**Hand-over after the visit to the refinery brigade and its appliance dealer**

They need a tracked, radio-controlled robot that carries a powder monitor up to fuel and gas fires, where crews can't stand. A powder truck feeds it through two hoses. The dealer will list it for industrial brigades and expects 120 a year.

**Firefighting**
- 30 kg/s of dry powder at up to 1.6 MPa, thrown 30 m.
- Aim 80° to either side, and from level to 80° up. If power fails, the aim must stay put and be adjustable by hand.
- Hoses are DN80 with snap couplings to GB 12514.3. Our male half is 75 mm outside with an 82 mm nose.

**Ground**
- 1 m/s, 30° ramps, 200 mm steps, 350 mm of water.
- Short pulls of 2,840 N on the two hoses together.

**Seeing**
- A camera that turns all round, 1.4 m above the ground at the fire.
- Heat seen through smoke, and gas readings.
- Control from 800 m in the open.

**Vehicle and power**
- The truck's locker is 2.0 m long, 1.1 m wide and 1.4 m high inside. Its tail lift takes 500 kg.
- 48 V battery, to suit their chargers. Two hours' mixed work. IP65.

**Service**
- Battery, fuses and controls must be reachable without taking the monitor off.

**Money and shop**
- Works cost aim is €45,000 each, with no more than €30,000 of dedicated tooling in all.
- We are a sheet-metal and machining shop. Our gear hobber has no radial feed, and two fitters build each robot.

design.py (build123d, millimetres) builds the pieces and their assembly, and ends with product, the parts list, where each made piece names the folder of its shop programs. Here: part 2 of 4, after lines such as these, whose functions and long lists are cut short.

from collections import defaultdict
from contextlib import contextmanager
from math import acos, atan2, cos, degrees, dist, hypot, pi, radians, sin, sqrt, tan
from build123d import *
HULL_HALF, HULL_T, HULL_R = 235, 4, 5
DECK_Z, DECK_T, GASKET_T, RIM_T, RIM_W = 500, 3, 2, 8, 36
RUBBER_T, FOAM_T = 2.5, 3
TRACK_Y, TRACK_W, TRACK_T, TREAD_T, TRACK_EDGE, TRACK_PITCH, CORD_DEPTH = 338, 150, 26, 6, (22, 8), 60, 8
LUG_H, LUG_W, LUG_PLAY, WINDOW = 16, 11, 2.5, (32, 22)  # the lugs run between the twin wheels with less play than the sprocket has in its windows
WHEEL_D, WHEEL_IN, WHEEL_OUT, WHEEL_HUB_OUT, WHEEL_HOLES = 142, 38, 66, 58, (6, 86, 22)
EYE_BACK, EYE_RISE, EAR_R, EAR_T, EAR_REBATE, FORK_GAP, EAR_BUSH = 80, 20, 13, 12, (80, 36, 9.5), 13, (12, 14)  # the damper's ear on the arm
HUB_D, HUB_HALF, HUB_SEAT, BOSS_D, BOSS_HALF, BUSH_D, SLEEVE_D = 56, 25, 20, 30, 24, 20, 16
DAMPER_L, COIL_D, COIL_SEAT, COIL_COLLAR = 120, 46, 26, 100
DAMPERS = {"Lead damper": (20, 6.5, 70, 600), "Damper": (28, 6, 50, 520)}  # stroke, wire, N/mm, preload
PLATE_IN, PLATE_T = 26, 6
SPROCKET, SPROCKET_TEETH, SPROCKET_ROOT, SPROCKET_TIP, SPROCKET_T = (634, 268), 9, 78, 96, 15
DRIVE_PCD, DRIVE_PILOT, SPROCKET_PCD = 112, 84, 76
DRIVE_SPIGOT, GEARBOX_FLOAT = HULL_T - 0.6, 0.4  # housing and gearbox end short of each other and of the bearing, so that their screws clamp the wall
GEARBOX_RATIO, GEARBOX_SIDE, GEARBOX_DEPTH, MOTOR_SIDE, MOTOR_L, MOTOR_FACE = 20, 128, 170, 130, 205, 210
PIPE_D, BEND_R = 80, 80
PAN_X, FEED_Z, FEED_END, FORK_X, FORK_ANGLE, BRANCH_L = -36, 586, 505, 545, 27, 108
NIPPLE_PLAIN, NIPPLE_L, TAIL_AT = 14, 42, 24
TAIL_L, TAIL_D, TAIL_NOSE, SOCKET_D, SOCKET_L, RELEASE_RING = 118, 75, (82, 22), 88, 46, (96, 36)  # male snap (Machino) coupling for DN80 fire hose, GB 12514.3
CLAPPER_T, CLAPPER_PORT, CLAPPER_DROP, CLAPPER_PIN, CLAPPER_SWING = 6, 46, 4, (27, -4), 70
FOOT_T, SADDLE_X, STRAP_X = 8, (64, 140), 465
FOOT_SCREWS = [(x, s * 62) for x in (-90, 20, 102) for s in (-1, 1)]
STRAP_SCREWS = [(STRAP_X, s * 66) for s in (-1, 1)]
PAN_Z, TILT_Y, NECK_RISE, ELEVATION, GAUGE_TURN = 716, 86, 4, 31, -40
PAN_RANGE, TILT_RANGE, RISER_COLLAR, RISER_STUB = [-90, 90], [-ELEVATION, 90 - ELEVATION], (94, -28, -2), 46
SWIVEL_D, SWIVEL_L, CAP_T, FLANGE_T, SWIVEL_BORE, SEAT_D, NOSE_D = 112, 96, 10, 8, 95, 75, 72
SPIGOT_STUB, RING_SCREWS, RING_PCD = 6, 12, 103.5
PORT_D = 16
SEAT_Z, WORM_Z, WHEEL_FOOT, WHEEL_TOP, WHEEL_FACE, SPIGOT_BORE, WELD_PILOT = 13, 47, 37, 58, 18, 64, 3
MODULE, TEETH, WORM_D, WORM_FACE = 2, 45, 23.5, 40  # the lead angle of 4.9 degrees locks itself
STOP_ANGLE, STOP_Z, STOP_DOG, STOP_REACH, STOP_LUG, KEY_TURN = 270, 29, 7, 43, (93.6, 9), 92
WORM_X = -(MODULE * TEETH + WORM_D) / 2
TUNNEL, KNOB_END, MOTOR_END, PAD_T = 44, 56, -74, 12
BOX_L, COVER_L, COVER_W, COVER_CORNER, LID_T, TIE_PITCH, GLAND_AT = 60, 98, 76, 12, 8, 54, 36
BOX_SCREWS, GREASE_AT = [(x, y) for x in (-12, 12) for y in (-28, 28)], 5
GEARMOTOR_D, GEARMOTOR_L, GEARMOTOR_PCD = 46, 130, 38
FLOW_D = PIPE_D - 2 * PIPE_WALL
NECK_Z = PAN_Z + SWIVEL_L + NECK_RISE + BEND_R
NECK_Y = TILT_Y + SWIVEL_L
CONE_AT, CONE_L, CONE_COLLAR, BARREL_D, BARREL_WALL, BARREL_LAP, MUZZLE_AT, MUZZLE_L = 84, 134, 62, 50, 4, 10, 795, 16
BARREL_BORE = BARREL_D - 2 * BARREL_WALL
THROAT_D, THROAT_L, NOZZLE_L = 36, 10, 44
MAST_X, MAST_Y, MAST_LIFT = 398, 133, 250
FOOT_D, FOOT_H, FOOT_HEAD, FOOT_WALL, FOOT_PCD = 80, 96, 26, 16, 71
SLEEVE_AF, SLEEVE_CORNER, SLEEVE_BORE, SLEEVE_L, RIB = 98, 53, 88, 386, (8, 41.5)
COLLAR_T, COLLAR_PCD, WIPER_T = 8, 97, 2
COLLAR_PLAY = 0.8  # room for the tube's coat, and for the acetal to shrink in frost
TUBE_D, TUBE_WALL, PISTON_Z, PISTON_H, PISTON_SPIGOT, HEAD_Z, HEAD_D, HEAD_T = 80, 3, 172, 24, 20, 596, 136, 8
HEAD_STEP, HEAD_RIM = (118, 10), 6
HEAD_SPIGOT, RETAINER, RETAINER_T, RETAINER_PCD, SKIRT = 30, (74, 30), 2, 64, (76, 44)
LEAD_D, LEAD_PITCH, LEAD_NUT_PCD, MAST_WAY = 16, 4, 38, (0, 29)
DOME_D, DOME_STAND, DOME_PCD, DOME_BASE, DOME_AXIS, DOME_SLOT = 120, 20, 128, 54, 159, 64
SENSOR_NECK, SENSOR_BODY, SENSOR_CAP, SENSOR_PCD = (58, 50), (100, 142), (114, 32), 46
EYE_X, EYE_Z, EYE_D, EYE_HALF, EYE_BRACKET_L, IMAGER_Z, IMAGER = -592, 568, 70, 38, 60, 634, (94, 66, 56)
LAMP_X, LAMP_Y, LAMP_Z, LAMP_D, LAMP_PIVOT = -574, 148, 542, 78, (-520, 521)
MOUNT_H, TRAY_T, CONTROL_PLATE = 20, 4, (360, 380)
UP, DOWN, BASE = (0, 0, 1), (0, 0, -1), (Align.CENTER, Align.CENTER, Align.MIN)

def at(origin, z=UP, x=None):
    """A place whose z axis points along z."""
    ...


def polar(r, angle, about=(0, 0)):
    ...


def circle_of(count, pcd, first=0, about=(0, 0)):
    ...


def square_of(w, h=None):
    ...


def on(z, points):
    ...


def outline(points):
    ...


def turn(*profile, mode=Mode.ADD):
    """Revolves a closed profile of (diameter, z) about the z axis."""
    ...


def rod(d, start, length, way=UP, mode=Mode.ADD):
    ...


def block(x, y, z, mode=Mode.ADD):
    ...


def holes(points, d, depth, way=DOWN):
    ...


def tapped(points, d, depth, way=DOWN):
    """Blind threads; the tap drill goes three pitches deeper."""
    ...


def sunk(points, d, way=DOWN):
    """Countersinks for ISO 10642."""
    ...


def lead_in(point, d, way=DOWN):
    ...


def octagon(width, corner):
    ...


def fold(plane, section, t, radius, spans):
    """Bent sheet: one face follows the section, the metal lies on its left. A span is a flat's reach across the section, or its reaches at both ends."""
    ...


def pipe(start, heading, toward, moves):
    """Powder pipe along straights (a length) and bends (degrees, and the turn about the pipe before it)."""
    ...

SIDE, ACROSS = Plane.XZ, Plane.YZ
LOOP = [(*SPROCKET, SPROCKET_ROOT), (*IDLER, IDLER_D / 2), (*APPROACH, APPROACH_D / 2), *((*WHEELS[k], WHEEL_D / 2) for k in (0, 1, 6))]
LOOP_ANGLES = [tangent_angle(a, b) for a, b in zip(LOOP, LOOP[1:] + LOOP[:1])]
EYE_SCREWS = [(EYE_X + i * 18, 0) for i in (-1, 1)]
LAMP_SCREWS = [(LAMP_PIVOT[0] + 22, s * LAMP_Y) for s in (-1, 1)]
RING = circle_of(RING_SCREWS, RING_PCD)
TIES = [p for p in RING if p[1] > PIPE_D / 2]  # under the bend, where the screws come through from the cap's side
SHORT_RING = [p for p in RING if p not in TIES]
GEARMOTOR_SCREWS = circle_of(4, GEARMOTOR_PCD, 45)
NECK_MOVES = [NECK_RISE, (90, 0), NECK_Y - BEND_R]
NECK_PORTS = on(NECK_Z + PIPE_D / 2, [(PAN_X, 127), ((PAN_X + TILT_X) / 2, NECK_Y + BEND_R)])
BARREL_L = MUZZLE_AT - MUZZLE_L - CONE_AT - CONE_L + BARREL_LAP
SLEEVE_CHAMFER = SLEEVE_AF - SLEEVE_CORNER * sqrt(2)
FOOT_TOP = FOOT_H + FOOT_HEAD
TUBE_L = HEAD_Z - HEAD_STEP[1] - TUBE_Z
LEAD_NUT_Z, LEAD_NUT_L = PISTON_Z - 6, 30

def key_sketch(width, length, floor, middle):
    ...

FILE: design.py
def fork_body(d, past=0.0):
    """Trunk and both branches of the Y-piece as one solid, about the fork."""
    with BuildPart() as part:
        for side in (-1, 1):
            way = Vector(*polar(1, side * FORK_ANGLE))
            mitre = Plane((0, 0, 0), z_dir=(*polar(1, side * FORK_ANGLE / 2), 0))
            trunk = Solid.make_cylinder(d / 2, FORK_X - FEED_END + past + 20, Plane((FEED_END - FORK_X - past, 0, 0), x_dir=(0, -side, 0), z_dir=(1, 0, 0))).split(mitre, Keep.BOTTOM)
            branch = Solid.make_cylinder(d / 2, BRANCH_L + past + 20, Plane(way * -20, x_dir=Vector(UP).cross(way) * -side, z_dir=way)).split(mitre, Keep.TOP)
            add([s.split(Plane((0, 0, 0), z_dir=(0, side, 0)), Keep.TOP) for s in (trunk, branch)])
    return part.part


def make_y_piece():
    with BuildPart() as part:
        add(fork_body(PIPE_D))
        add(fork_body(FLOW_D, 1), mode=Mode.SUBTRACT)
    return part.part


def make_nipple():
    with BuildPart() as part:  # M80x2
        turn((FLOW_D, 0), (PIPE_D - 2, 0), (PIPE_D, 1), (PIPE_D, NIPPLE_PLAIN), (PIPE_D - 3, NIPPLE_PLAIN), (PIPE_D - 3, NIPPLE_PLAIN + 4), (PIPE_D, NIPPLE_PLAIN + 4), (PIPE_D, NIPPLE_L - 1.5), (PIPE_D - 3, NIPPLE_L), (FLOW_D, NIPPLE_L))
    return part.part


def pipe_socket(depth, plain):
    """Profile of an M80x2 socket with its relief and plain mouth, from the floor to z = 0."""
    return [(PIPE_D + 0.5, depth), (PIPE_D + 0.5, depth - 5), (PIPE_D, depth - 5), (PIPE_D, plain), (PIPE_D + 0.6, plain), (PIPE_D + 0.6, 0.7), (PIPE_D + 2, 0)]


CLAPPER_Z = NIPPLE_L - TAIL_AT + GASKET_T
TAIL_SOCKET, CONE_SOCKET, CONE_SCREW_ANGLES = CLAPPER_Z + CLAPPER_T + GASKET_T, BEND_R + NIPPLE_L + 2 - CONE_AT, (0, 270)
TAIL_FOOT, TAIL_PITCH, TAIL_RELIEF = TAIL_SOCKET + 5, 1.5, 3
TAIL_PORT, TAIL_RECESS = 60, 70  # the tail's foot butts on the web round a recess, in which it squeezes a washer


def make_tail_socket():
    with BuildPart() as part:  # M80x2 for the nipple, M75x1.5 for the hose tail
        turn((SOCKET_D - 2, 0), (SOCKET_D, 1), (SOCKET_D, SOCKET_L - 2), (SOCKET_D - 4, SOCKET_L), (TAIL_D + 1, SOCKET_L), (TAIL_D, SOCKET_L - 0.5), (TAIL_D, TAIL_FOOT + TAIL_RELIEF), (TAIL_D + 1, TAIL_FOOT + TAIL_RELIEF), (TAIL_D + 1, TAIL_FOOT),
             (TAIL_RECESS, TAIL_FOOT), (TAIL_RECESS, TAIL_FOOT - GASKET_T), (TAIL_PORT, TAIL_FOOT - GASKET_T), (TAIL_PORT, TAIL_SOCKET), *pipe_socket(TAIL_SOCKET, 3))
    return part.part


def make_hose_tail():
    with BuildPart() as part:  # the pawls of the hose's coupling ride over the nose and drop behind its shoulder
        nose, shoulder = TAIL_NOSE[0], TAIL_L - TAIL_NOSE[1]
        turn((TAIL_PORT, TAIL_FOOT), (TAIL_D - 2, TAIL_FOOT), (TAIL_D, TAIL_FOOT + 1), (TAIL_D, SOCKET_L - 1), (TAIL_D - 2.2, SOCKET_L - 1), (TAIL_D - 2.2, SOCKET_L + 2), (TAIL_D, SOCKET_L + 2), (TAIL_D, shoulder),
             (nose, shoulder), (nose, TAIL_L - 5), (nose - 4, TAIL_L), (FLOW_D + 2, TAIL_L), (FLOW_D, TAIL_L - 1), (FLOW_D, TAIL_FOOT + 20), (TAIL_PORT, TAIL_FOOT + 5))
    return part.part


def make_release_ring():  # pushed toward the nose, it lifts the pawls
    with BuildPart() as part:
        (flange, length), bore, sleeve = RELEASE_RING, TAIL_D + 0.4, TAIL_NOSE[0] - 0.5
        turn((bore, 0), (flange - 2, 0), (flange, 1), (flange, 3), (flange - 2, 4), (sleeve, 4), (sleeve, length - 4), (sleeve - 3, length), (bore, length))
    return part.part


def make_pipe_washer():
    return make_ring(FLOW_D + 1, PIPE_D - 0.4, RUBBER_T)


def make_tail_washer():
    return make_ring(TAIL_PORT + 1, TAIL_RECESS - 0.4, RUBBER_T)


def make_monitor_foot():
    with BuildPart() as part:
        with BuildSketch():
            with Locations((25, 0)):
                RectangleRounded(270, 156, 10)
        extrude(amount=FOOT_T)
        holes(on(FOOT_T, FOOT_SCREWS), 9, FOOT_T)
    return part.part


def make_saddle():
    with BuildPart() as part:
        with BuildSketch():
            add(outline([(-56, DECK_Z + FOOT_T), (56, DECK_Z + FOOT_T), (46, FEED_Z - 12), (-46, FEED_Z - 12)]))
            with Locations((0, FEED_Z)):
                Circle(PIPE_D / 2, mode=Mode.SUBTRACT)
        extrude(amount=FOOT_T, dir=UP)
    return part.part


def make_gusset():
    with BuildPart() as part:
        with BuildSketch():
            add(outline([(-96, DECK_Z + FOOT_T), (PAN_X + 60, DECK_Z + FOOT_T), (PAN_X + 60, 612), (-72, 612)]))
            with Locations((PAN_X + BEND_R, FEED_Z + BEND_R)):
                Circle(BEND_R + PIPE_D / 2, mode=Mode.SUBTRACT)
        extrude(amount=FOOT_T, dir=UP)
    return part.part


def make_pipe_strap():
    with BuildPart() as part:
        r, top = PIPE_D / 2, FEED_Z + PIPE_D / 2
        fold(ACROSS, [(-78, DECK_Z), (-r, DECK_Z), (-r, top), (r, top), (r, DECK_Z), (78, DECK_Z)], 4, [5, r, r, 5], (STRAP_X - 15, STRAP_X + 15))
        holes(on(DECK_Z + 4, STRAP_SCREWS), 6.6, 4)
    return part.part


def make_neck_elbow():
    with BuildPart() as part:
        pipe((PAN_X, 0, PAN_Z + SWIVEL_L), UP, (0, 1, 0), NECK_MOVES)
        holes([NECK_PORTS[0]], PORT_D, 16)
    return part.part


def make_return_bend():
    with BuildPart() as part:
        pipe((PAN_X, NECK_Y, NECK_Z), (0, 1, 0), (-1, 0, 0), [(180, 0)])
        holes([NECK_PORTS[1]], PORT_D, 16)
    return part.part


def make_port_boss():
    with BuildPart() as part:  # M14x1.5
        turn((6, -5), (PORT_D - 1.2, -5), (PORT_D - 0.2, -4.5), (PORT_D - 0.2, 0.1), (24, 0.1), (24, 19), (22, 20), (14, 20), (14, 7), (12.5, 7), (12.5, 3), (6, 1))
    return part.part


def make_barrel_elbow():
    with BuildPart() as part:
        pipe((0, BEND_R, 0), (0, -1, 0), UP, [(90, 0)])
    return part.part


def make_barrel_cone():
    with BuildPart() as part:
        bead, floor = CONE_COLLAR - 5, CONE_L - BARREL_LAP
        turn((95, 0), (97, 1), (97, 3), (94, 3), (94, bead), (97, bead), (97, CONE_COLLAR - 1), (95, CONE_COLLAR), (88, CONE_COLLAR), (BARREL_D + 6, CONE_L - 8), (BARREL_D + 4, CONE_L), (BARREL_D + 0.2, CONE_L), (BARREL_D + 0.2, floor),
             (BARREL_BORE, floor), (BARREL_BORE, floor - 4), (FLOW_D, CONE_COLLAR), (FLOW_D, CONE_SOCKET), *pipe_socket(CONE_SOCKET, 13))
        for angle in CONE_SCREW_ANGLES:
            holes([(*polar(48, angle), 7.5)], 6, 10, (*polar(-1, angle), 0))
    return part.part


def make_barrel_tube():
    with BuildPart() as part:
        Cylinder(BARREL_D / 2, BARREL_L, align=BASE)
        Cylinder(BARREL_BORE / 2, BARREL_L, align=BASE, mode=Mode.SUBTRACT)
    return part.part


def make_muzzle():  # a converging nozzle, whose spigot stands in the tube
    with BuildPart() as part:
        spigot = BARREL_BORE - 0.4
        turn((spigot - 3, -NOZZLE_L), (spigot - 1, -NOZZLE_L), (spigot, 0.5 - NOZZLE_L), (spigot, -MUZZLE_L), (55, -MUZZLE_L), (58, 1.5 - MUZZLE_L), (58, -1.5), (55, 0), (THROAT_D + 1, 0), (THROAT_D, -0.5), (THROAT_D, -THROAT_L))
    return part.part


# ================================================================ swivel: the same for pan and tilt, with z along the pipe from the cap's face
HOUSING_TOP, CLIP_Z = SWIVEL_L - FLANGE_T, WHEEL_TOP + 10
SPIGOT_KEY, WHEEL_BORE, WHEEL_HUB = (6, 4, 32, SEAT_D / 2 - 2.4, SEAT_Z + 27), SEAT_D + 0.17, 82  # DIN 6885-3
NOSE_SEALS, WIPER_Z, SEAL_GROOVE, CLIP_LAND = (80, 87), 3, 4, CLIP_Z + 9


def swivel_spigot(stub, *collar):
    with BuildPart() as part:
        end, pilot, tip = SWIVEL_L - 1, FLOW_D - 0.4, -stub - WELD_PILOT  # the pilot centres the pipe and backs the weld
        turn((SPIGOT_BORE, tip + 1), (SPIGOT_BORE + 1.6, tip), (pilot, tip), (pilot, -stub), (PIPE_D - 2, -stub), (PIPE_D, 1 - stub), *collar, (PIPE_D, SEAT_Z - 1.5), (PIPE_D - 1, SEAT_Z), (SEAT_D, SEAT_Z), (SEAT_D, CLIP_Z), (NOSE_D, CLIP_Z), (NOSE_D, CLIP_Z + 2.65),
             (SEAT_D, CLIP_Z + 2.65), (SEAT_D, CLIP_LAND - 0.5), (SEAT_D - 1, CLIP_LAND), (NOSE_D, CLIP_LAND), (NOSE_D, end - 2), (NOSE_D - 1.5, end), (SPIGOT_BORE + 3, end), (SPIGOT_BORE, end - 6))
        extrude(key_sketch(SPIGOT_KEY[0], *SPIGOT_KEY[2:]), 10, dir=(1, 0, 0), mode=Mode.SUBTRACT)
    return part.part


def make_spigot():  # its seats and seal lands are ground after it is welded to the barrel's elbow
    return swivel_spigot(SPIGOT_STUB)


def make_riser():  # the pan spigot: its long stub and its collar keep the weld's shrinkage away from the seats
    d, low, high = RISER_COLLAR
    return swivel_spigot(RISER_STUB, (PIPE_D, low), (d - 1, low), (d, low + 0.5), (d, high - 0.5), (d - 1, high), (PIPE_D, high))


def seal_groove(bore, floor, z):
    return [(bore, z), (floor, z), (floor, z + SEAL_GROOVE), (bore, z + SEAL_GROOVE)]


def make_swivel_cap():
    with BuildPart() as part:
        bore = PIPE_D + 0.4
        turn((bore + 1, 0), (SWIVEL_D - 2, 0), (SWIVEL_D, 1), (SWIVEL_D, CAP_T - 0.5), (SWIVEL_D - 1, CAP_T), (SWIVEL_BORE - 0.1, CAP_T), (SWIVEL_BORE - 0.1, SEAT_Z - 0.5), (SWIVEL_BORE - 1.1, SEAT_Z), (89, SEAT_Z), (89, CAP_T), (bore, CAP_T),
             *seal_groove(bore, PIPE_D + 5, WIPER_Z)[::-1], (bore, 0.5))
        holes(on(CAP_T, RING), 4.5, CAP_T)
    return part.part


def make_swivel_flange():  # the pipe stands in a socket; bore, grooves and pilot are cut after welding
    with BuildPart() as part:
        bore, skirt, socket, lip = NOSE_D + 0.3, SWIVEL_BORE - 0.1, PIPE_D + 0.4, SWIVEL_L + WELD_PILOT
        turn((89, CLIP_Z), (skirt - 1, CLIP_Z), (skirt, CLIP_Z + 0.5), (skirt, HOUSING_TOP), (SWIVEL_D - 1, HOUSING_TOP), (SWIVEL_D, HOUSING_TOP + 0.5), (SWIVEL_D, SWIVEL_L - 1), (SWIVEL_D - 2, SWIVEL_L),
             (socket + 8, SWIVEL_L), (socket + 5, lip), (socket, lip), (socket, SWIVEL_L), (bore, SWIVEL_L),
             *(p for z in NOSE_SEALS[::-1] for p in seal_groove(bore, NOSE_D + 5, z)[::-1]), (bore, CLIP_LAND + 1), (bore + 1, CLIP_LAND + 0.5), (89, CLIP_LAND + 0.5))
        holes(on(SWIVEL_L, SHORT_RING), 4.5, FLANGE_T)
        holes(on(SWIVEL_L, TIES), 4, FLANGE_T)
    return part.part


def stop_ring(first, last):
    """Keyed under the worm wheel. The stop screw's dog runs in the gap of its rim, from one end of the axis' range to the other."""
    (rim, high), middle = STOP_LUG, STOP_ANGLE - KEY_TURN
    with BuildPart() as part:
        with BuildSketch(Plane.XY.offset(STOP_Z - high / 2)) as lug:
            Circle(rim / 2)
            add(outline([(0, 0), *(polar(rim, middle + first + k * (last - first) / 4) for k in range(5))]), mode=Mode.SUBTRACT)
            with Locations([Rot(0, 0, middle + end) for end in (first, last)]):
                Rectangle(rim, STOP_DOG, align=(Align.MIN, Align.CENTER), mode=Mode.SUBTRACT)
            Circle(WHEEL_HUB / 2)
            fillet([v for v in lug.vertices() if hypot(v.X, v.Y) < WHEEL_HUB / 2 + 0.01], 2.5)
        extrude(amount=high)
        rod(rim, (0, 0, STOP_Z + high / 2), 3)
        rod(WHEEL_HUB, (0, 0, SEAT_Z + 10), WHEEL_FOOT - SEAT_Z - 10)
        keyed_bore()
    return part.part


def keyed_bore():
    holes([(0, 0, WHEEL_TOP)], WHEEL_BORE, SWIVEL_L)
    block((0, SEAT_D / 2 + 1.8), (-3, 3), (0, WHEEL_TOP), Mode.SUBTRACT)


def make_pan_stop_ring():
    return stop_ring(*PAN_RANGE)


def make_tilt_stop_ring():  # here the ring turns and the screw stands
    return stop_ring(-TILT_RANGE[1], -TILT_RANGE[0])


PAD_HALF, CAP_SCREWS = 26, square_of(32)


def make_swivel_housing():
    with BuildPart() as part:
        with BuildSketch(Plane.XY.offset(WORM_Z - TUNNEL / 2)) as plan:
            Circle(SWIVEL_D / 2)
            outer, inner, pad = WORM_X - TUNNEL / 2, WORM_X + TUNNEL / 2, MOTOR_END + PAD_T
            add(outline([(outer, KNOB_END), (outer, pad), (WORM_X + PAD_HALF, pad), (WORM_X + PAD_HALF, 0), (inner, 0), (inner, KNOB_END)]))
            fillet([v for v in plan.vertices() if abs(hypot(v.X, v.Y) - SWIVEL_D / 2) < 0.01 and v.X < 0], 5.5)
        extrude(amount=TUNNEL)
        rod(SWIVEL_D, (0, 0, CAP_T), HOUSING_TOP - CAP_T)
        block((outer, WORM_X + PAD_HALF), (MOTOR_END, pad), (CAP_T, HOUSING_TOP))
        holes([(0, 0, HOUSING_TOP)], SWIVEL_BORE - 0.02, SWIVEL_L)
        holes([(WORM_X, KNOB_END, WORM_Z)], 28, KNOB_END - MOTOR_END, (0, -1, 0))
        holes([(WORM_X + x, MOTOR_END, WORM_Z + z) for x, z in BOX_SCREWS], 5, PAD_T, (0, 1, 0))
        tapped([(WORM_X + x, KNOB_END, WORM_Z + z) for x, z in CAP_SCREWS], 4, 8, (0, -1, 0))
        tapped(on(HOUSING_TOP, SHORT_RING), 4, 10)
        tapped(on(CAP_T, SHORT_RING), 4, 8, UP)
        holes(on(HOUSING_TOP, TIES), 4.5, HOUSING_TOP)
        holes([(*polar(SWIVEL_D / 2, STOP_ANGLE), STOP_Z)], 10, 12, (*polar(-1, STOP_ANGLE), 0))
        lead_in((0, 0, HOUSING_TOP), SWIVEL_BORE)
        lead_in((0, 0, CAP_T), SWIVEL_BORE, UP)
        lead_in((WORM_X, KNOB_END, WORM_Z), 28, (0, -1, 0))
        lead_in((WORM_X, MOTOR_END, WORM_Z), 28, (0, 1, 0))
    return part.part


WHEEL_R, WHEEL_ROOT, WHEEL_TIP = (MODULE * (TEETH / 2 + k) for k in (0, -1.25, 1))
THROAT_R, THROAT_W, FLANK_PLAY, FLANK_STOCK = WORM_D / 2 + 1.2 * MODULE, 14, 0.1, 0.4


def hobbed_flank(r, z, side):
    """How many degrees the hobbed flank, with its stock, lies off the middle of a gap, at radius r and z off the middle plane."""
    involute, pressure = lambda a: tan(a) - a, radians(20)
    return degrees(z * MODULE / WORM_D / WHEEL_R + side * ((pi * MODULE / 4 - FLANK_STOCK) / WHEEL_R + involute(acos(WHEEL_R * cos(pressure) / r)) - involute(pressure)))


def throated_flank(r, z, side):
    """How many degrees the worm's thread reaches there as the wheel rolls."""
    reach = []
    for roll in (radians(k / 5) for k in range(-150, 151)):
        x = -WORM_X - r * cos(roll)
        if hypot(x, z) < THROAT_R + 1e-6:
            thread = pi * MODULE / 2 - worm_gap(hypot(x, z)) + FLANK_PLAY
            reach.append(side * roll + (thread + side * (MODULE / 2 * atan2(z, x) - r * sin(roll))) / WHEEL_R)
    return side * degrees(max(reach))


def wheel_gap():
    """The gap between two teeth, on the x axis: hobbed across the whole face, and hollowed in its middle."""

    def section(flank, z, root, tip):
        left, right = ([Vector(*polar(r, flank(r, z, side)), WORM_Z + z) for r in (root + k * (tip - root) for k in (0, 0.1, 0.3, 0.6, 1))] for side in (-1, 1))
        return Wire([Edge.make_spline(left), Edge.make_line(left[-1], right[-1]), Edge.make_spline(right[::-1]), Edge.make_line(right[0], left[0])])

    hobbed = Solid.make_loft([section(hobbed_flank, k * (WHEEL_FACE + 1) / 2, WHEEL_ROOT, WHEEL_TIP + 1) for k in (-1, 0, 1)])
    hollow = Solid.make_loft([section(throated_flank, z, -WORM_X - sqrt(THROAT_R**2 - z**2), WHEEL_TIP + 0.5) for z in (k * THROAT_W / 4 for k in range(-2, 3))])
    return hobbed + hollow


def make_worm_wheel():
    gap = wheel_gap()
    with BuildPart() as part:
        rod(2 * WHEEL_TIP, (0, 0, WORM_Z - WHEEL_FACE / 2), WHEEL_FACE)
        add([Rot(0, 0, (k + 0.5) * 360 / TEETH) * gap for k in range(TEETH)], mode=Mode.SUBTRACT)
        rod(WHEEL_HUB, (0, 0, WHEEL_FOOT), WHEEL_TOP - WHEEL_FOOT)
        keyed_bore()
    return part.part


WORM_ENDS, WORM_COLLARS, WORM_FLAT = (MOTOR_END - 30, KNOB_END + 28), (MOTOR_END + PAD_T, KNOB_END - 10), 4


def worm_blank():
    (a, b), (c, d), half, tip = WORM_ENDS, WORM_COLLARS, WORM_FACE / 2, WORM_D + 2 * MODULE
    return [(0, a), (9, a), (9.95, a + 0.5), (9.95, MOTOR_END), (11, MOTOR_END), (12, MOTOR_END + 0.5), (12, c), (16, c), (16, -half - 4.5), (tip, -half), (tip, half), (16, half + 4.5), (16, d), (12, d),
            (12, KNOB_END + 7.5), (11, KNOB_END + 8), (9.95, KNOB_END + 8), (9.95, b - 0.5), (9, b), (0, b)]


def worm_gap(r):
    """Half the width of the thread's groove at radius r."""
    return pi * MODULE / 4 + 0.03 + (r - WORM_D / 2) * tan(radians(20))


def make_worm():
    lead, root, tip = pi * MODULE, WORM_D / 2 - 1.25 * MODULE, WORM_D / 2 + MODULE
    with BuildPart() as part:
        a, b = WORM_ENDS
        turn(*worm_blank())
        groove = Solid.sweep(outline([(r, 0, s * worm_gap(r)) for r, s in ((root, -1), (tip + 0.3, -1), (tip + 0.3, 1), (root, 1))]), Wire([Edge.make_helix(lead, lead, WORM_D / 2)]), is_frenet=True)
        for k in range(-5, 5):
            add(Pos(0, 0, k * lead) * groove, mode=Mode.SUBTRACT)
        block((WORM_FLAT, 6), (-6, 6), (a, a + 20), Mode.SUBTRACT)
        block((WORM_FLAT, 6), (-6, 6), (b - 16, b), Mode.SUBTRACT)
    return part.part


def make_worm_cap():
    with BuildPart() as part:
        Box(TUNNEL, TUNNEL, 6, align=BASE)
        rod(27.9, (0, 0, -2), 2)
        holes([(0, 0, 6)], 12.5, 8)
        holes([(0, 0, -2)], 22, 2, UP)
        holes(on(6, CAP_SCREWS), 4.5, 6)
    return part.part


BOX_FLOOR, BOX_X, BOX_Y, POCKET_D = 10, (-50, 38), (-44, 40), 62


def make_drive_box():
    with BuildPart() as part:
        with BuildSketch() as plan:
            add(outline([(BOX_X[0], BOX_Y[0]), (BOX_X[1], BOX_Y[0]), (BOX_X[1], BOX_Y[1]), (BOX_X[0], BOX_Y[1])]))
            chamfer(plan.vertices(), 6)
        extrude(amount=BOX_L)
        rod(27.9, (0, 0, -4), 4)
        holes([(0, 0, BOX_L)], POCKET_D, BOX_L - BOX_FLOOR)
        holes(on(BOX_L, BOX_SCREWS), 12, BOX_L - BOX_FLOOR)
        holes([(0, 0, BOX_FLOOR)], 22, BOX_FLOOR + 4)
        holes(on(BOX_FLOOR, BOX_SCREWS), 5.5, BOX_FLOOR)
        holes(on(BOX_FLOOR, GEARMOTOR_SCREWS), 4.5, BOX_FLOOR)
        holes(on(0, GEARMOTOR_SCREWS), 8, 4.5, UP)
        tapped(on(BOX_L, square_of(TIE_PITCH)), 5, 12)
        holes([(0, BOX_Y[1], GLAND_AT)], 12, 14, (0, -1, 0))
        holes([(0, BOX_Y[0], GREASE_AT)], 4.2, -BOX_Y[0], (0, 1, 0))  # grease way to the worm's bearing
        holes([(0, BOX_Y[0], GREASE_AT)], 5, 8, (0, 1, 0))
    return part.part


RIB_PLACES, RIB_GAP, RIB_DEPTH, SLOT_ROWS, SLOT_L = [22 + 17 * k for k in range(4)], 8, 4, (-12, 14), 18


def make_motor_cover():
    with BuildPart() as part:
        extrude(outline(octagon(COVER_W, COVER_CORNER)), COVER_L, dir=UP)
        holes([(0, 0, COVER_L)], POCKET_D, COVER_L)
        holes(on(COVER_L, square_of(TIE_PITCH)), 5.6, COVER_L)
        for z in RIB_PLACES:
            block((COVER_W / 2 - RIB_DEPTH, COVER_W), (-COVER_W, COVER_W), (z - RIB_GAP / 2, z + RIB_GAP / 2), Mode.SUBTRACT)
        with BuildSketch(*(Plane((0, s * COVER_W / 2, 0), x_dir=(1, 0, 0), z_dir=(0, -1, 0)) for s in (-1, 1))):
            with Locations([(x, z) for x in SLOT_ROWS for z in RIB_PLACES]):
                SlotOverall(SLOT_L, RIB_GAP)
        extrude(amount=RIB_DEPTH - 1, both=True, mode=Mode.SUBTRACT)
    return part.part


def make_motor_lid():
    with BuildPart() as part:
        extrude(outline(octagon(COVER_W, COVER_CORNER)), LID_T, dir=UP)
        with BuildSketch(Plane.XY.offset(LID_T)) as panels:
            Circle(31)
            Circle(18, mode=Mode.SUBTRACT)
            with PolarLocations(0, 2, angular_range=180):
                Rectangle(COVER_W, 4, mode=Mode.SUBTRACT)
            fillet(panels.vertices(), 3.5)
            Circle(14)
        extrude(amount=-1.5, mode=Mode.SUBTRACT)
        holes(on(LID_T, square_of(TIE_PITCH)), 5.5, LID_T)
        holes(on(LID_T, square_of(TIE_PITCH)), 9.5, 5)
    return part.part


def make_rating_plate():
    with BuildPart() as part:
        with BuildSketch():
            RectangleRounded(34, 58, 2)
        extrude(amount=1)
    return part.part


# ================================================================ masts, with z up from the deck
RADIAL, SLEEVE_PLAY, PISTON_PLAY = [0, 90, 180, 270], 0.9, 0.5
MOTOR_SEAT = FOOT_TOP - FOOT_WALL
HOME_AT, HOME_GAP, FOOT_WAY, RETAINER_SCREWS = (-26.5, 0), 0.5, (0, 26.5), circle_of(2, RETAINER_PCD, 45)


def radial(d, z, angles=RADIAL):
    """Places on a round or flat of width d, with z outward."""
    return [at((*polar(d / 2, a), z), (*polar(1, a), 0), UP) for a in angles]


def radial_holes(places, d, depth):
    add([p * Solid.make_cylinder(d / 2, depth + 1, Plane((0, 0, -depth))) for p in places], mode=Mode.SUBTRACT)


def rib_slot(play, z):
    """The slot that runs on the sleeve's rib."""
    with BuildSketch(Plane.XY.offset(z)) as slot:
        with Locations((RIB[1] + 7, 0)):
            RectangleRounded(20, RIB[0] + play, 3)
    return slot.sketch


def make_mast_foot():
    with BuildPart() as part:
        head = SLEEVE_BORE - SLEEVE_PLAY
        turn((62, 0), (FOOT_D, 0), (FOOT_D, FOOT_H - 16), (SLEEVE_AF - 1, FOOT_H - 2), (SLEEVE_AF - 1, FOOT_H), (head, FOOT_H), (head, FOOT_TOP - 1), (head - 2, FOOT_TOP),
             (25, FOOT_TOP), (23.99, FOOT_TOP - 0.5), (23.99, FOOT_TOP - 6), (20, FOOT_TOP - 6), (20, MOTOR_SEAT), (62, MOTOR_SEAT))
        tapped(on(0, circle_of(4, FOOT_PCD, 45)), 5, 12, UP)
        holes(on(FOOT_TOP, GEARMOTOR_SCREWS), 4.5, FOOT_WALL)
        holes(on(FOOT_TOP, GEARMOTOR_SCREWS), 8, 4.5)
        tapped(on(FOOT_TOP, RETAINER_SCREWS), 4, 10)
        holes(on(FOOT_TOP, [FOOT_WAY]), 8, FOOT_WALL)
        holes(on(FOOT_TOP, [HOME_AT]), 6, FOOT_WALL)
        for a in FOOT_SCREW_ANGLES:
            tapped([(*polar(head / 2, a), FOOT_TOP - 9)], 5, 8.5, (*polar(-1, a), 0))
        extrude(rib_slot(1, FOOT_H), FOOT_HEAD, mode=Mode.SUBTRACT)
    return part.part


FOOT_SCREW_ANGLES = [90, 180, 270]


def make_bearing_retainer():
    with BuildPart() as part:
        with BuildSketch():
            RectangleRounded(*RETAINER, 8, rotation=45)
        extrude(amount=RETAINER_T)
        holes([(0, 0, RETAINER_T)], 21.5, RETAINER_T)
        holes(on(RETAINER_T, RETAINER_SCREWS), 4.5, RETAINER_T)
    return part.part


def make_mast_sleeve():
    with BuildPart() as part:
        with BuildSketch():
            add(outline(octagon(SLEEVE_AF, SLEEVE_CHAMFER)))
            Circle(SLEEVE_BORE / 2, mode=Mode.SUBTRACT)
            with Locations((RIB[1] + 2, 0)):
                Rectangle(4, RIB[0])
        extrude(amount=SLEEVE_L, dir=UP)
        tapped(on(SLEEVE_L, circle_of(4, COLLAR_PCD, 45)), 4, 12)
        radial_holes(radial(SLEEVE_AF, FOOT_HEAD - 9, FOOT_SCREW_ANGLES), 5.5, 6)
    return part.part


def collar(t, bore):
    with BuildPart() as part:
        extrude(outline(octagon(SLEEVE_AF + 2, SLEEVE_CHAMFER + 0.5)), t, dir=UP)
        holes([(0, 0, t)], bore, t)
        holes(on(t, circle_of(4, COLLAR_PCD, 45)), 4.5, t)
    return part.part

def make_mast_collar():
    return collar(COLLAR_T, TUBE_D + COLLAR_PLAY)


def make_mast_wiper():  # its lip is stretched onto the tube
    return collar(WIPER_T, TUBE_D - 0.8)


TUBE_BORE, TUBE_SCREW_ANGLES = TUBE_D - 2 * TUBE_WALL, [30, 150, 270]


def make_mast_piston():  # its skirt reaches down round the cable's coil, to guide the raised tube
    with BuildPart() as part:
        d, spigot, top, (bore, skirt) = SLEEVE_BORE - PISTON_PLAY, TUBE_BORE - 0.3, PISTON_H + PISTON_SPIGOT, SKIRT
        turn((29, 0), (bore, 0), (bore, -skirt), (d - 2, -skirt), (d, 1 - skirt), (d, PISTON_H - 1), (d - 2, PISTON_H), (spigot, PISTON_H), (spigot, top - 1), (spigot - 2, top), (28.2, top), (28.2, 0.4))
        holes(on(top, circle_of(4, LEAD_NUT_PCD, 45)), 4.8, top)
        holes(on(top, [MAST_WAY]), 9, top)
        tapped(on(0, [HOME_AT]), 6, 14, UP)
        block((RIB[1] - 0.5, d), (-RIB[0] / 2 - 0.1, RIB[0] / 2 + 0.1), (-skirt, PISTON_H), Mode.SUBTRACT)
        for a in TUBE_SCREW_ANGLES:
            tapped([(*polar(spigot / 2, a), PISTON_H + 10)], 4, 11, (*polar(-1, a), 0))
    return part.part


def make_mast_tube():
    with BuildPart() as part:
        turn((TUBE_BORE, 0), (TUBE_D, 0), (TUBE_D, TUBE_L), (TUBE_BORE, TUBE_L))
        radial_holes(radial(TUBE_D, 10, TUBE_SCREW_ANGLES) + radial(TUBE_D, TUBE_L - 10, TUBE_SCREW_ANGLES), 4.5, 4)
        for a in TUBE_SCREW_ANGLES:
            sunk([(*polar(TUBE_D / 2, a), z) for z in (10, TUBE_L - 10)], 4, (*polar(-1, a), 0))
    return part.part


def mast_head(bore):
    with BuildPart() as part:
        spigot, (step_d, drop), rim = TUBE_BORE - 0.3, HEAD_STEP, HEAD_T - HEAD_RIM
        turn((bore, -HEAD_SPIGOT), (spigot - 2, -HEAD_SPIGOT), (spigot, 1 - HEAD_SPIGOT), (spigot, -drop), (step_d - 2, -drop), (step_d, 1 - drop), (step_d, rim),
             (HEAD_D - 2, rim), (HEAD_D, rim + 1), (HEAD_D, HEAD_T - 1), (HEAD_D - 2, HEAD_T), (bore, HEAD_T))
        for a in TUBE_SCREW_ANGLES:
            tapped([(*polar(spigot / 2, a), -drop - 10)], 4, 11, (*polar(-1, a), 0))
    return part.part


def make_dome_plate():
    with BuildPart() as part:
        add(mast_head(10.5))
        holes([(0, 0, -HEAD_SPIGOT)], 12, 11, UP)  # M12x1.5 for the gland that keeps rain out of the mast
        holes(on(HEAD_T, circle_of(4, DOME_PCD, 45)), 4, HEAD_T)
    return part.part


def make_sensor_plate():
    with BuildPart() as part:
        add(mast_head(30))
        holes(on(HEAD_T, circle_of(3, SENSOR_PCD, 90)), 5.5, HEAD_T + HEAD_SPIGOT)
    return part.part


GAS_SCREWS, GAS_INLETS = circle_of(2, 72), circle_of(4, 76, 45)


def make_sensor_neck():
    with BuildPart() as part:
        (d, h), body = SENSOR_NECK, SENSOR_BODY[0]
        turn((30, 0), (d, 0), (d, h), (body - 4, h), (body, h + 2), (body, h + 6), (body - 8.2, h + 6), (body - 8.2, h + 9.5), (body - 9.2, h + 10), (30, h + 10))
        tapped(on(0, circle_of(3, SENSOR_PCD, 90)), 5, 14, UP)
        holes(on(h + 10, GAS_SCREWS), 4.5, 10)
        holes(on(h + 10, GAS_INLETS), 8, 10)
    return part.part


def make_sensor_tube():
    with BuildPart() as part:
        d, h = SENSOR_BODY
        turn((d - 8, 0), (d, 0), (d, h), (d - 8, h))
        radial_holes(radial(d, h - 12, TUBE_SCREW_ANGLES), 4, 5)
    return part.part


def make_sensor_cap():
    with BuildPart() as part:
        (d, h), bore = SENSOR_CAP, SENSOR_BODY[0] + 0.4
        turn((bore + 1, 0), (d - 2, 0), (d, 1), (d, h - 1.5), (d - 3, h), (0, h), (0, h - 8), (bore, h - 8), (bore, 0.5))
        radial_holes(radial(d, h - 20, TUBE_SCREW_ANGLES), 4.5, 8)
    return part.part


# ================================================================ deck fittings
def u_bracket(half, height, x):
    """A channel on z = 0 whose cheeks stand twice half apart, inside."""
    fold(ACROSS, [(-half - 2, height), (-half - 2, 0), (half + 2, 0), (half + 2, height)], 2, 2, x)


def make_camera_bracket():
    with BuildPart() as part:
        u_bracket(EYE_HALF + 2, EYE_Z - DECK_Z + 14, (-EYE_BRACKET_L / 2, EYE_BRACKET_L / 2))
        holes([(x - EYE_X, y, 2) for x, y in EYE_SCREWS], 6.6, 2)
        holes([(0, 50, EYE_Z - DECK_Z)], 6.6, 100, (0, -1, 0))
    return part.part


def make_imager_bracket():
    with BuildPart() as part:
        u_bracket(EYE_HALF, IMAGER_Z - EYE_Z + 14, (-EYE_BRACKET_L / 2, EYE_BRACKET_L / 2))
        holes([(x - EYE_X, y, 2) for x, y in EYE_SCREWS], 4.5, 2)
        holes([(0, 50, IMAGER_Z - EYE_Z)], 6.6, 100, (0, -1, 0))
    return part.part


def make_lamp_bracket():
    with BuildPart() as part:
        u_bracket(14, LAMP_PIVOT[1] - DECK_Z + 9, (-11, 32))
        holes([(LAMP_SCREWS[0][0] - LAMP_PIVOT[0], 0, 2)], 6.6, 2)
        holes([(0, 50, LAMP_PIVOT[1] - DECK_Z)], 6.6, 100, (0, -1, 0))
    return part.part


# ================================================================ bought parts
ACROSS_FLATS, HEX_HEADS = {4: 7, 5: 8, 6: 10, 8: 13, 10: 16, 12: 18, 16: 24}, {6: 4, 8: 5.3, 10: 6.4, 12: 7.5}
SCREW_HEADS = {"ISO4762": {3: (5.5, 3, 2.5), 4: (7, 4, 3), 5: (8.5, 5, 4), 6: (10, 6, 5), 8: (13, 8, 6), 10: (16, 10, 8), 12: (18, 12, 10)},
               "ISO7380": {3: (5.7, 1.65, 2), 4: (7.6, 2.2, 2.5), 5: (9.5, 2.75, 3), 6: (10.5, 3.3, 4)}}


def hexagon(flats, z, height, mode=Mode.ADD):
    extrude(outline(on(z, circle_of(6, flats / cos(radians(30))))), height, dir=UP, mode=mode)


def make_screw(standard, d, length):
    with BuildPart() as part:
        shank = [(0, -length), (0.8 * d, -length), (d, 0.1 * d - length)]
        if standard == "ISO4762":
            head, high, key = SCREW_HEADS[standard][d]
            turn(*shank, (d, 0), (head, 0), (head, 0.9 * high), (head - 0.2 * high, high), (0, high))
            hexagon(key, 0.45 * high, high, Mode.SUBTRACT)
        elif standard == "ISO7380":
            head, high, key = SCREW_HEADS[standard][d]
            turn(*shank, (d, 0), (head, 0), (head, 0.15 * high), (0.8 * head, 0.62 * high), (0.48 * head, high), (0, high))
            hexagon(key, 0.35 * high, high, Mode.SUBTRACT)
        elif standard == "ISO10642":
            turn(*shank, (d, -0.62 * d), (2.24 * d, 0), (0, 0))
            hexagon(0.62 * d, -0.44 * d, d, Mode.SUBTRACT)
        elif standard == "ISO4017":
            turn(*shank, (d, 0), (0, 0))
            hexagon(ACROSS_FLATS[d], 0, HEX_HEADS[d])
        else:
            turn(*shank, (d, 0), (0, 0))
            hexagon(d / 2, -d / 2, d, Mode.SUBTRACT)
    return part.part


def make_nut(d, flats, high, insert=0):
    with BuildPart() as part:
        hexagon(flats, 0, high)
        if insert:
            turn((0, high), (0.94 * flats, high), (0.8 * flats, high + insert), (0, high + insert))
        holes([(0, 0, high + insert)], d, high + insert)
    return part.part


def make_ring(bore, d, high):
    with BuildPart() as part:
        turn((bore, 0), (d, 0), (d, high), (bore, high))
    return part.part


# name: bore, outside of the inner ring, outside, width, and grams of both rings of a sealed (2RS) bearing
BEARINGS = {"7001": (12, 17.1, 28, 8, 6, 15), "6002": (15, 20.4, 32, 9, 9, 23), "6004": (20, 27, 42, 12, 21, 48), "6901": (12, 15.8, 24, 6), "6207": (35, 47, 72, 17, 70, 220), "61815": (75, 82, 95, 10, 55, 95),
            "QJ1815": (75, 82, 95, 10, 60, 100)}
BEARING_KINDS = {"7001": "angular contact ", "QJ1815": "four-point contact "}


def make_inner_ring(size):
    bore, split, d, width = BEARINGS[size][:4]
    with BuildPart() as part:
        turn((bore, 0), (split, 0), (split, width), (bore, width))
        if len(BEARINGS[size]) > 4:
            turn((split - 3, width / 2 - 2), (split, width / 2 - 2), (split, width / 2 + 2), (split - 3, width / 2 + 2), mode=Mode.SUBTRACT)  # raceway
    return part.part


def make_outer_ring(size):
    bore, split, d, width = BEARINGS[size][:4]
    with BuildPart() as part:
        seal = d - 0.35 * (d - split)
        turn((split + 0.1, 0.3), (seal, 0.3), (seal, 0), (d, 0), (d, width), (seal, width), (seal, width - 0.3), (split + 0.1, width - 0.3))
        if len(BEARINGS[size]) > 4:
            turn((split - 2.9, width / 2 - 1.95), (split + 1, width / 2 - 1.95), (split + 1, width / 2 + 1.95), (split - 2.9, width / 2 + 1.95))  # row of balls
    return part.part


def make_circlip(bore, d, t, gap=8):
    with BuildPart() as part:
        turn((bore, 0), (d, 0), (d, t), (bore, t))
        block((0, d), (-gap / 2, gap / 2), (0, t), Mode.SUBTRACT)
    return part.part


def make_o_ring(bore, cord):
    with BuildPart() as part:
        Torus((bore + cord) / 2, cord / 2)
    return part.part


def make_key(width, high, length):
    with BuildPart() as part:
        extrude(key_sketch(width, length, 0, 0), high, dir=(1, 0, 0))
    return part.part


def make_flanged_bush():
    with BuildPart() as part:
        turn((SLEEVE_D, -15), (BUSH_D, -15), (BUSH_D, 0), (27, 0), (27, 1.8), (SLEEVE_D, 1.8))
    return part.part


def make_gland():
    with BuildPart() as part:
        turn((0, -8), (12, -8), (12, 5.5), (16.7, 5.5), (16.7, 16), (12, 22), (0, 22))
        hexagon(15, 0, 3.5)
        holes([(0, 0, 22)], 6.5, 30)
    return part.part


def make_clinch_nut():
    with BuildPart() as part:
        turn((6, -0.9), (8.7, -0.9), (8.7, 0), (11, 0), (11, 4), (6, 4))
    return part.part


def make_rubber_mount():
    with BuildPart() as part:
        turn((0, -10), (8, -10), (8, 0), (25, 0), (25, MOUNT_H), (8, MOUNT_H), (8, MOUNT_H - 10), (0, MOUNT_H - 10))
    return part.part


def make_hex_spacer(d, length, stud):
    with BuildPart() as part:
        hexagon(ACROSS_FLATS[d], 0, length)
        rod(d, (0, 0, -stud), stud)
        holes([(0, 0, length)], d, 12)
    return part.part


def make_grommet(hole, d, bore, sheet):
    with BuildPart() as part:
        turn((bore, -sheet - 1.5), (hole * 1.05 + 0.6, -sheet - 1.5), (hole * 1.05 + 0.6, -sheet), (hole, -sheet), (hole, 0), (d, 0), (d - 2, 2.5), (bore + 2, 2.5), (bore, 1.5))
    return part.part


def track_runs():
    """Arcs and straights of the cord line, each with its length."""
    runs = []
    for k, (x, z, r) in enumerate(LOOP):
        start, end = LOOP_ANGLES[k - 1], LOOP_ANGLES[k]
        runs.append(((r + CORD_DEPTH) * radians((end - start) % 360), (x, z), r, start, None))
        nx, nz, nr = LOOP[(k + 1) % len(LOOP)]
        runs.append((dist(polar(r, end, (x, z)), polar(nr, end, (nx, nz))), (x, z), r, end, True))
    return runs


TRACK_L = sum(run[0] for run in track_runs())
TRACK_LINKS = round(TRACK_L / TRACK_PITCH)


def on_track(s):
    """A place on the track's inner face, s along it from the sprocket's rearmost tooth, with x outward."""
    s = (s - radians((LOOP_ANGLES[-1] + 180) % 360 - 180) * (SPROCKET_ROOT + CORD_DEPTH)) % TRACK_L
    for length, centre, r, angle, straight in track_runs():
        if s <= length:
            angle += 0 if straight else degrees(s / (r + CORD_DEPTH))
            return Location((*polar(s if straight else 0, angle + 90, polar(r, angle, centre)), 0), angle)
        s -= length


def track_face(out):
    edges = []
    for k, (x, z, r) in enumerate(LOOP):
        start, end = LOOP_ANGLES[k - 1], LOOP_ANGLES[k]
        edges.append(Edge.make_three_point_arc(*(polar(r + out, start + f * ((end - start) % 360), (x, z)) for f in (0, 0.5, 1))))
        nx, nz, nr = LOOP[(k + 1) % len(LOOP)]
        edges.append(Edge.make_line(polar(r + out, end, (x, z)), polar(nr + out, end, (nx, nz))))
    return Face(Wire(edges))


def make_track():
    half, pitch = TRACK_W / 2, TRACK_L / TRACK_LINKS
    zigzag = [(-9, -half - 1), (-7, -34), (-15, -26), (-15, 26), (-7, 34), (-9, half + 1), (7, half + 1), (3, 30), (-5, 22), (-5, -22), (3, -30), (7, -half - 1)]
    groove = Solid.extrude(outline([(TRACK_T - TREAD_T, y, z) for y, z in zigzag]), (TREAD_T + 2, 0, 0))
    window = Solid.make_box(TRACK_T + 8, WINDOW[0], WINDOW[1], Plane((-6, -WINDOW[0] / 2, -WINDOW[1] / 2)))
    guides = [Solid.extrude(outline([(4, -11, z), (-LUG_H, -5, z), (-LUG_H, 5, z), (4, 11, z)]), (0, 0, LUG_W)) for z in (LUG_PLAY - WHEEL_IN, WHEEL_IN - LUG_PLAY - LUG_W)]
    with BuildPart() as part:
        loft([Pos(0, 0, z) * track_face(TRACK_T - thin) for z, thin in ((-half, TRACK_EDGE[1]), (TRACK_EDGE[0] - half, 0), (half - TRACK_EDGE[0], 0), (half, TRACK_EDGE[1]))], ruled=True)
        extrude(track_face(0), half, both=True, mode=Mode.SUBTRACT)
        add([on_track(k * pitch) * groove for k in range(TRACK_LINKS)], mode=Mode.SUBTRACT)
        add([on_track(k * pitch) * window for k in range(TRACK_LINKS)], mode=Mode.SUBTRACT)
        add([on_track((k + 0.5) * pitch) * guide for k in range(TRACK_LINKS) for guide in guides])
    return part.part


def make_damper_body(kind):
    with BuildPart() as part:
        low = COIL_SEAT + DAMPERS[kind][0]
        turn((10.1, low), (28, low), (28, COIL_COLLAR), (COIL_D, COIL_COLLAR), (COIL_D, COIL_COLLAR + 5), (22, COIL_COLLAR + 7), (18, DAMPER_L - 6), (0, DAMPER_L - 6), (0, COIL_COLLAR), (20.1, COIL_COLLAR), (20.1, low + 8), (10.1, low + 8))
        rod(22, (0, 0.2 - PLATE_IN, DAMPER_L), 2 * PLATE_IN - 0.4, (0, 1, 0))
        holes([(0, -PLATE_IN, DAMPER_L)], SLEEVE_D, 2 * PLATE_IN, (0, 1, 0))
    return part.part


def make_damper_rod(kind):
    with BuildPart() as part:
        low = COIL_SEAT + DAMPERS[kind][0]
        turn((0, COIL_SEAT - 4), (COIL_D - 4, COIL_SEAT - 4), (COIL_D, COIL_SEAT - 2), (COIL_D, COIL_SEAT), (10, COIL_SEAT), (10, low + 8), (20, low + 8), (20, low + 14), (0, low + 14))
        block((-9, 9), (-12, 12), (0, COIL_SEAT - 4))
        rod(18, (0, -12, 0), 24, (0, 1, 0))
        block((-10, 10), (-FORK_GAP / 2, FORK_GAP / 2), (-10, COIL_SEAT - 5), Mode.SUBTRACT)
        holes([(0, -12, 0)], 8.1, 24, (0, 1, 0))
    return part.part


def make_damper_spring(kind):
    length, wire = COIL_COLLAR - COIL_SEAT, DAMPERS[kind][1]
    with BuildPart() as part:
        coil = Edge.make_helix((length - wire) / 5, length - wire, (COIL_D - wire) / 2, center=(0, 0, wire / 2))
        sweep(Face(Wire.make_circle(wire / 2, Plane(coil @ 0, z_dir=coil % 0))), Wire([coil]), is_frenet=True)
    return part.part


INPUT_Z, MOTOR_PCD = GEARBOX_SIDE / 2 - HULL_T - GEARBOX_DEPTH, 145


def make_gearbox_case():
    with BuildPart() as part:
        h, m = GEARBOX_SIDE / 2, MOTOR_SIDE / 2
        turn((62, -GEARBOX_FLOAT), (71.9, -GEARBOX_FLOAT), (71.9, -HULL_T), (130, -HULL_T), (130, -24), (116, -24), (116, INPUT_Z), (0, INPUT_Z), (0, -HULL_T), (62, -HULL_T))
        block((-h, h), (-h, h), (INPUT_Z - h, INPUT_Z + h))
        rod(116, (-h, 0, INPUT_Z), MOTOR_FACE - h, (-1, 0, 0))
        block((-MOTOR_FACE, 18 - MOTOR_FACE), (-m, m), (INPUT_Z - m, INPUT_Z + m))
        holes([(0, 0, -HULL_T)], 50.1, 132)
        holes([(0, 0, -45)], 100.2, 30)
        holes([(30 - MOTOR_FACE, 0, INPUT_Z)], 50.2, 14, (1, 0, 0))
        holes([(-MOTOR_FACE, 0, INPUT_Z)], 36.1, MOTOR_FACE - 20, (1, 0, 0))
        holes([(-MOTOR_FACE, 0, INPUT_Z)], 110.05, 6, (1, 0, 0))
        holes(on(-HULL_T, circle_of(6, DRIVE_PCD)), 8, 18)
        holes([(-MOTOR_FACE, y, INPUT_Z + z) for y, z in circle_of(4, MOTOR_PCD, 45)], 8, 18, (1, 0, 0))
    return part.part


def make_gearbox_output():
    with BuildPart() as part:
        turn((35.04, -HULL_T), (50, -HULL_T), (50, -45.1), (100, -45.1), (100, -74.9), (50, -74.9), (50, -135.9), (0, -135.9), (0, -90), (35.04, -90))
        block((0, 20.8), (-5, 5), (-90, 0), Mode.SUBTRACT)
    return part.part


def make_gearbox_input():
    with BuildPart() as part:
        turn((22.02, 7), (36, 7), (36, 30.1), (50, 30.1), (50, 43.9), (36, 43.9), (36, MOTOR_FACE - 25.5), (0, MOTOR_FACE - 25.5), (0, 57), (22.02, 57))
        block((0, 13.8), (-3, 3), (0, 57), Mode.SUBTRACT)
    return part.part


def make_motor_stator():
    with BuildPart() as part:
        extrude(outline(octagon(MOTOR_SIDE, 6)), 12, dir=DOWN)
        extrude(outline(octagon(MOTOR_SIDE, 40)), MOTOR_L - 25, dir=DOWN)
        rod(96, (0, 0, -MOTOR_L), 25)
        rod(110, (0, 0, 0), 5)
        block((MOTOR_SIDE / 2, MOTOR_SIDE / 2 + 22), (-22, 22), (-170, -125))
        turn((0, 5), (22.1, 5), (22.1, -25), (71, -25), (71, -140), (22.1, -140), (22.1, -170), (0, -170), mode=Mode.SUBTRACT)
        holes(on(0, circle_of(4, MOTOR_PCD, 45)), 9, 12)
    return part.part


def make_motor_rotor():
    with BuildPart() as part:
        turn((0, 55), (22, 55), (22, -25.2), (70, -25.2), (70, -139.8), (22, -139.8), (22, -169), (0, -169))
        block((0, 13.5), (-3, 3), (12, 52))
    return part.part


def make_gearmotor_case():
    with BuildPart() as part:
        turn((17.1, 0), (GEARMOTOR_D, 0), (GEARMOTOR_D, -52), (GEARMOTOR_D - 2, -52), (GEARMOTOR_D - 2, 16 - GEARMOTOR_L), (36, 16 - GEARMOTOR_L), (36, -GEARMOTOR_L), (0, -GEARMOTOR_L), (0, -32), (21, -32), (21, -26), (17.1, -26))
        holes(on(0, GEARMOTOR_SCREWS), 4, 10)
    return part.part


def make_gearmotor_output():
    with BuildPart() as part:
        turn((10, -0.5), (17, -0.5), (17, -26.1), (20.8, -26.1), (20.8, -31.9), (0, -31.9), (0, -22), (10, -22))
        block((WORM_FLAT + 0.02, 6), (-4, 4), (-22, -0.5))
    return part.part


def make_lead_screw():
    with BuildPart() as part:
        end, low = LEAD_NUT_Z + LEAD_NUT_L + MAST_LIFT, MOTOR_SEAT - 20
        turn((0, low), (9.95, low), (9.95, FOOT_TOP - 10), (12, FOOT_TOP - 10), (12, FOOT_TOP - 7.1), (11.5, FOOT_TOP - 7.1), (11.5, FOOT_TOP - 6), (12, FOOT_TOP - 6),
             (12, FOOT_TOP), (15.5, FOOT_TOP), (15.5, FOOT_TOP + 6), (22, FOOT_TOP + 6), (22, LEAD_NUT_Z), (LEAD_D, LEAD_NUT_Z), (LEAD_D, end), (22, end), (22, end + 6), (0, end + 6))
        block((WORM_FLAT, 6), (-6, 6), (low, MOTOR_SEAT), Mode.SUBTRACT)
    return part.part


def make_lead_nut():
    with BuildPart() as part:
        turn((LEAD_D + 0.1, 0), (48, 0), (48, 6), (28, 6), (28, LEAD_NUT_L), (LEAD_D + 0.1, LEAD_NUT_L))
        block((-20, 20), (-24, 24), (0, LEAD_NUT_L), Mode.INTERSECT)
        holes(on(6, circle_of(4, LEAD_NUT_PCD, 45)), 4, 6)
    return part.part


def make_star_knob():
    with BuildPart() as part:
        turn((10, 0), (22, 0), (22, 10), (48, 13), (50, 16), (50, 23), (45, 27), (0, 27), (0, 20), (10, 20))
        holes(on(27, circle_of(7, 56)), 14, 18)
        holes([(11, 0, 6)], 5, 7, (-1, 0, 0))
    return part.part


def make_gauge():
    with BuildPart() as part:
        dial = Plane((13, 0, 44), x_dir=UP, z_dir=(1, 0, 0))
        rod(14, (0, 0, -11), 28)
        hexagon(19, 0, 9)
        rod(60, dial.offset(-28).origin, 27, dial.z_dir)
        rod(66, dial.offset(-5).origin, 7, dial.z_dir)
        holes([dial.offset(2).origin], 56, 2, -dial.z_dir)
        with BuildSketch(dial):  # ticks
            with PolarLocations(23, 11, -135, 270, endpoint=True):
                Rectangle(5, 1)
        extrude(amount=-0.4, mode=Mode.SUBTRACT)
        with BuildSketch(dial):  # hand
            Circle(3)
            with Locations(Rot(0, 0, 135)):
                Polygon((-6, -1.2), (19, -0.4), (19, 0.4), (-6, 1.2), align=None)
        extrude(amount=1)
    return part.part


def make_stop_screw():
    with BuildPart() as part:
        turn((0, 0), (STOP_DOG - 1, 0), (STOP_DOG, 0.5), (STOP_DOG, 4.5), (10, 5.5), (10, 12), (0, 12))
        hexagon(5, 8, 4, Mode.SUBTRACT)
    return part.part


def make_clapper_seat():
    with BuildPart() as part:
        y, z = CLAPPER_PIN
        rod(PIPE_D - 2.5, (0, 0, 0), CLAPPER_T)
        holes([(0, -CLAPPER_DROP, CLAPPER_T)], CLAPPER_PORT, CLAPPER_T)
        for cheek in ((-10, -6), (6, 10)):
            block(cheek, (y - 3, y + 3), (z - 3, 0))
        rod(3, (-6, y, z), 12, (1, 0, 0))
    return part.part


def make_clapper_flap():  # its heel meets the seat when it is wide open
    with BuildPart() as part:
        rod(CLAPPER_PORT + 6, (0, -CLAPPER_DROP, 0), 3, DOWN)
        with BuildSketch(ACROSS):
            heel = polar(-CLAPPER_PIN[1] * sqrt(2), 45 - CLAPPER_SWING, CLAPPER_PIN)
            add(outline([(-CLAPPER_DROP, -3), (-CLAPPER_DROP, -5), (CLAPPER_PIN[0], -7), heel, (CLAPPER_PIN[0], -3)]))
            with Locations(CLAPPER_PIN):
                Circle(3.5)
                Circle(1.55, mode=Mode.SUBTRACT)
        extrude(amount=5.9, both=True)
    return part.part


def make_purge_plug():
    with BuildPart() as part:
        turn((0, -11), (14, -11), (14, 0), (27, 0), (27, 11), (24, 13), (0, 13))
        hexagon(8, 7, 6, Mode.SUBTRACT)
    return part.part


def make_dome_base():
    with BuildPart() as part:
        turn((0, 0), (HEAD_D + 2, 0), (HEAD_D + 2, 3), (DOME_D, 3), (DOME_D, 30), (DOME_D - 2, 31), (DOME_D, 32), (DOME_D, DOME_BASE - 1), (DOME_D - 3, DOME_BASE), (50.1, DOME_BASE), (50.1, 20), (0, 20))
        holes(on(3, circle_of(4, DOME_PCD, 45)), 4.5, 3)
    return part.part


def make_dome_yoke():
    with BuildPart() as part:
        turn((0, 20.1), (50, 20.1), (50, DOME_BASE + 0.5), (DOME_D - 3, DOME_BASE + 0.5), (DOME_D, DOME_BASE + 1.5), (DOME_D, DOME_AXIS), (0, DOME_AXIS))
        with Locations((0, 0, DOME_AXIS)):
            Sphere(DOME_D / 2, arc_size1=0)
        with BuildSketch(Plane.YZ):
            with Locations((0, DOME_AXIS + 20)):
                SlotOverall(DOME_D + 28, DOME_SLOT + 1, rotation=90)
        extrude(amount=DOME_D, both=True, mode=Mode.SUBTRACT)
        rod(DOME_D - 1, (0, -DOME_SLOT / 2 - 0.5, DOME_AXIS), DOME_SLOT + 1, (0, 1, 0), Mode.SUBTRACT)
        holes([(0, -42, DOME_AXIS)], 20.1, 84, (0, 1, 0))
        for side in (-1, 1):
            holes([(0, side * DOME_D / 2, z) for z in (DOME_AXIS - 55, DOME_AXIS - 8)], 5, 2.5, (0, -side, 0))
    return part.part


def make_dome_ball():
    with BuildPart() as part:
        Sphere(DOME_D / 2 - 1, rotation=(90, 0, 0))
        block((-60, 60), (-DOME_SLOT / 2, DOME_SLOT / 2), (-60, 60), Mode.INTERSECT)
        rod(20, (0, -41.9, 0), 83.8, (0, 1, 0))
        holes([(60, 0, 0)], 44, 8, (-1, 0, 0))
        for side in (-1, 1):  # sunk screws of the shell
            x, z = polar(DOME_D / 2, 50)
            holes([(x, side * 22, z)], 5, 8, (-x, 0, -z))
    return part.part


def make_gas_module():
    with BuildPart() as part:
        turn((34, 0), (82, 0), (82, 6), (60, 6), (60, 20), (82, 20), (82, 110), (0, 110), (0, 12), (34, 12))
        holes(on(0, GAS_SCREWS), 4, 6, UP)
        holes(on(0, GAS_INLETS), 10, 6, UP)
    return part.part


def make_front_camera():
    with BuildPart() as part:  # z along the line of sight, from the pivot
        turn((0, -56), (18, -56), (18, -42), (EYE_D - 4, -42), (EYE_D, -40), (EYE_D, 34), (EYE_D + 4, 34), (EYE_D + 4, 48), (EYE_D, 51), (52, 51), (44, 44), (0, 44))
        hexagon(20, -49, 7)  # gland nut
        rod(22, (0, -EYE_HALF, 0), 2 * EYE_HALF, (0, 1, 0))
        for side in (-1, 1):
            holes([(0, side * EYE_HALF, 0)], 6, 10, (0, -side, 0))
    return part.part


def make_thermal_imager():
    with BuildPart() as part:
        length, width, high = IMAGER
        block((10 - length / 2, length / 2 - 10), (1 - width / 2, width / 2 - 1), (0, high - 1))
        chamfer(part.edges().filter_by(Axis.X).group_by(Axis.Z)[-1], 2)
        holes([(x - EYE_X + 6, y, 0) for x, y in EYE_SCREWS], 4, 8, UP)
    return part.part


def make_imager_end(front):
    with BuildPart() as part:
        length, width, high = IMAGER
        block((0, 10), (-width / 2, width / 2), (0, high))
        chamfer(part.edges().filter_by(Axis.X), 3)
        if front:
            holes([(10, 0, high / 2)], 30, 4, (-1, 0, 0))
        else:
            rod(16, (10, 0, high / 2 + 6), 16, (1, 0, 0))
            extrude(Plane((10, 0, high / 2 + 6), z_dir=(1, 0, 0)) * outline(circle_of(6, 22)), 7, dir=(1, 0, 0))  # gland nut
    return part.part
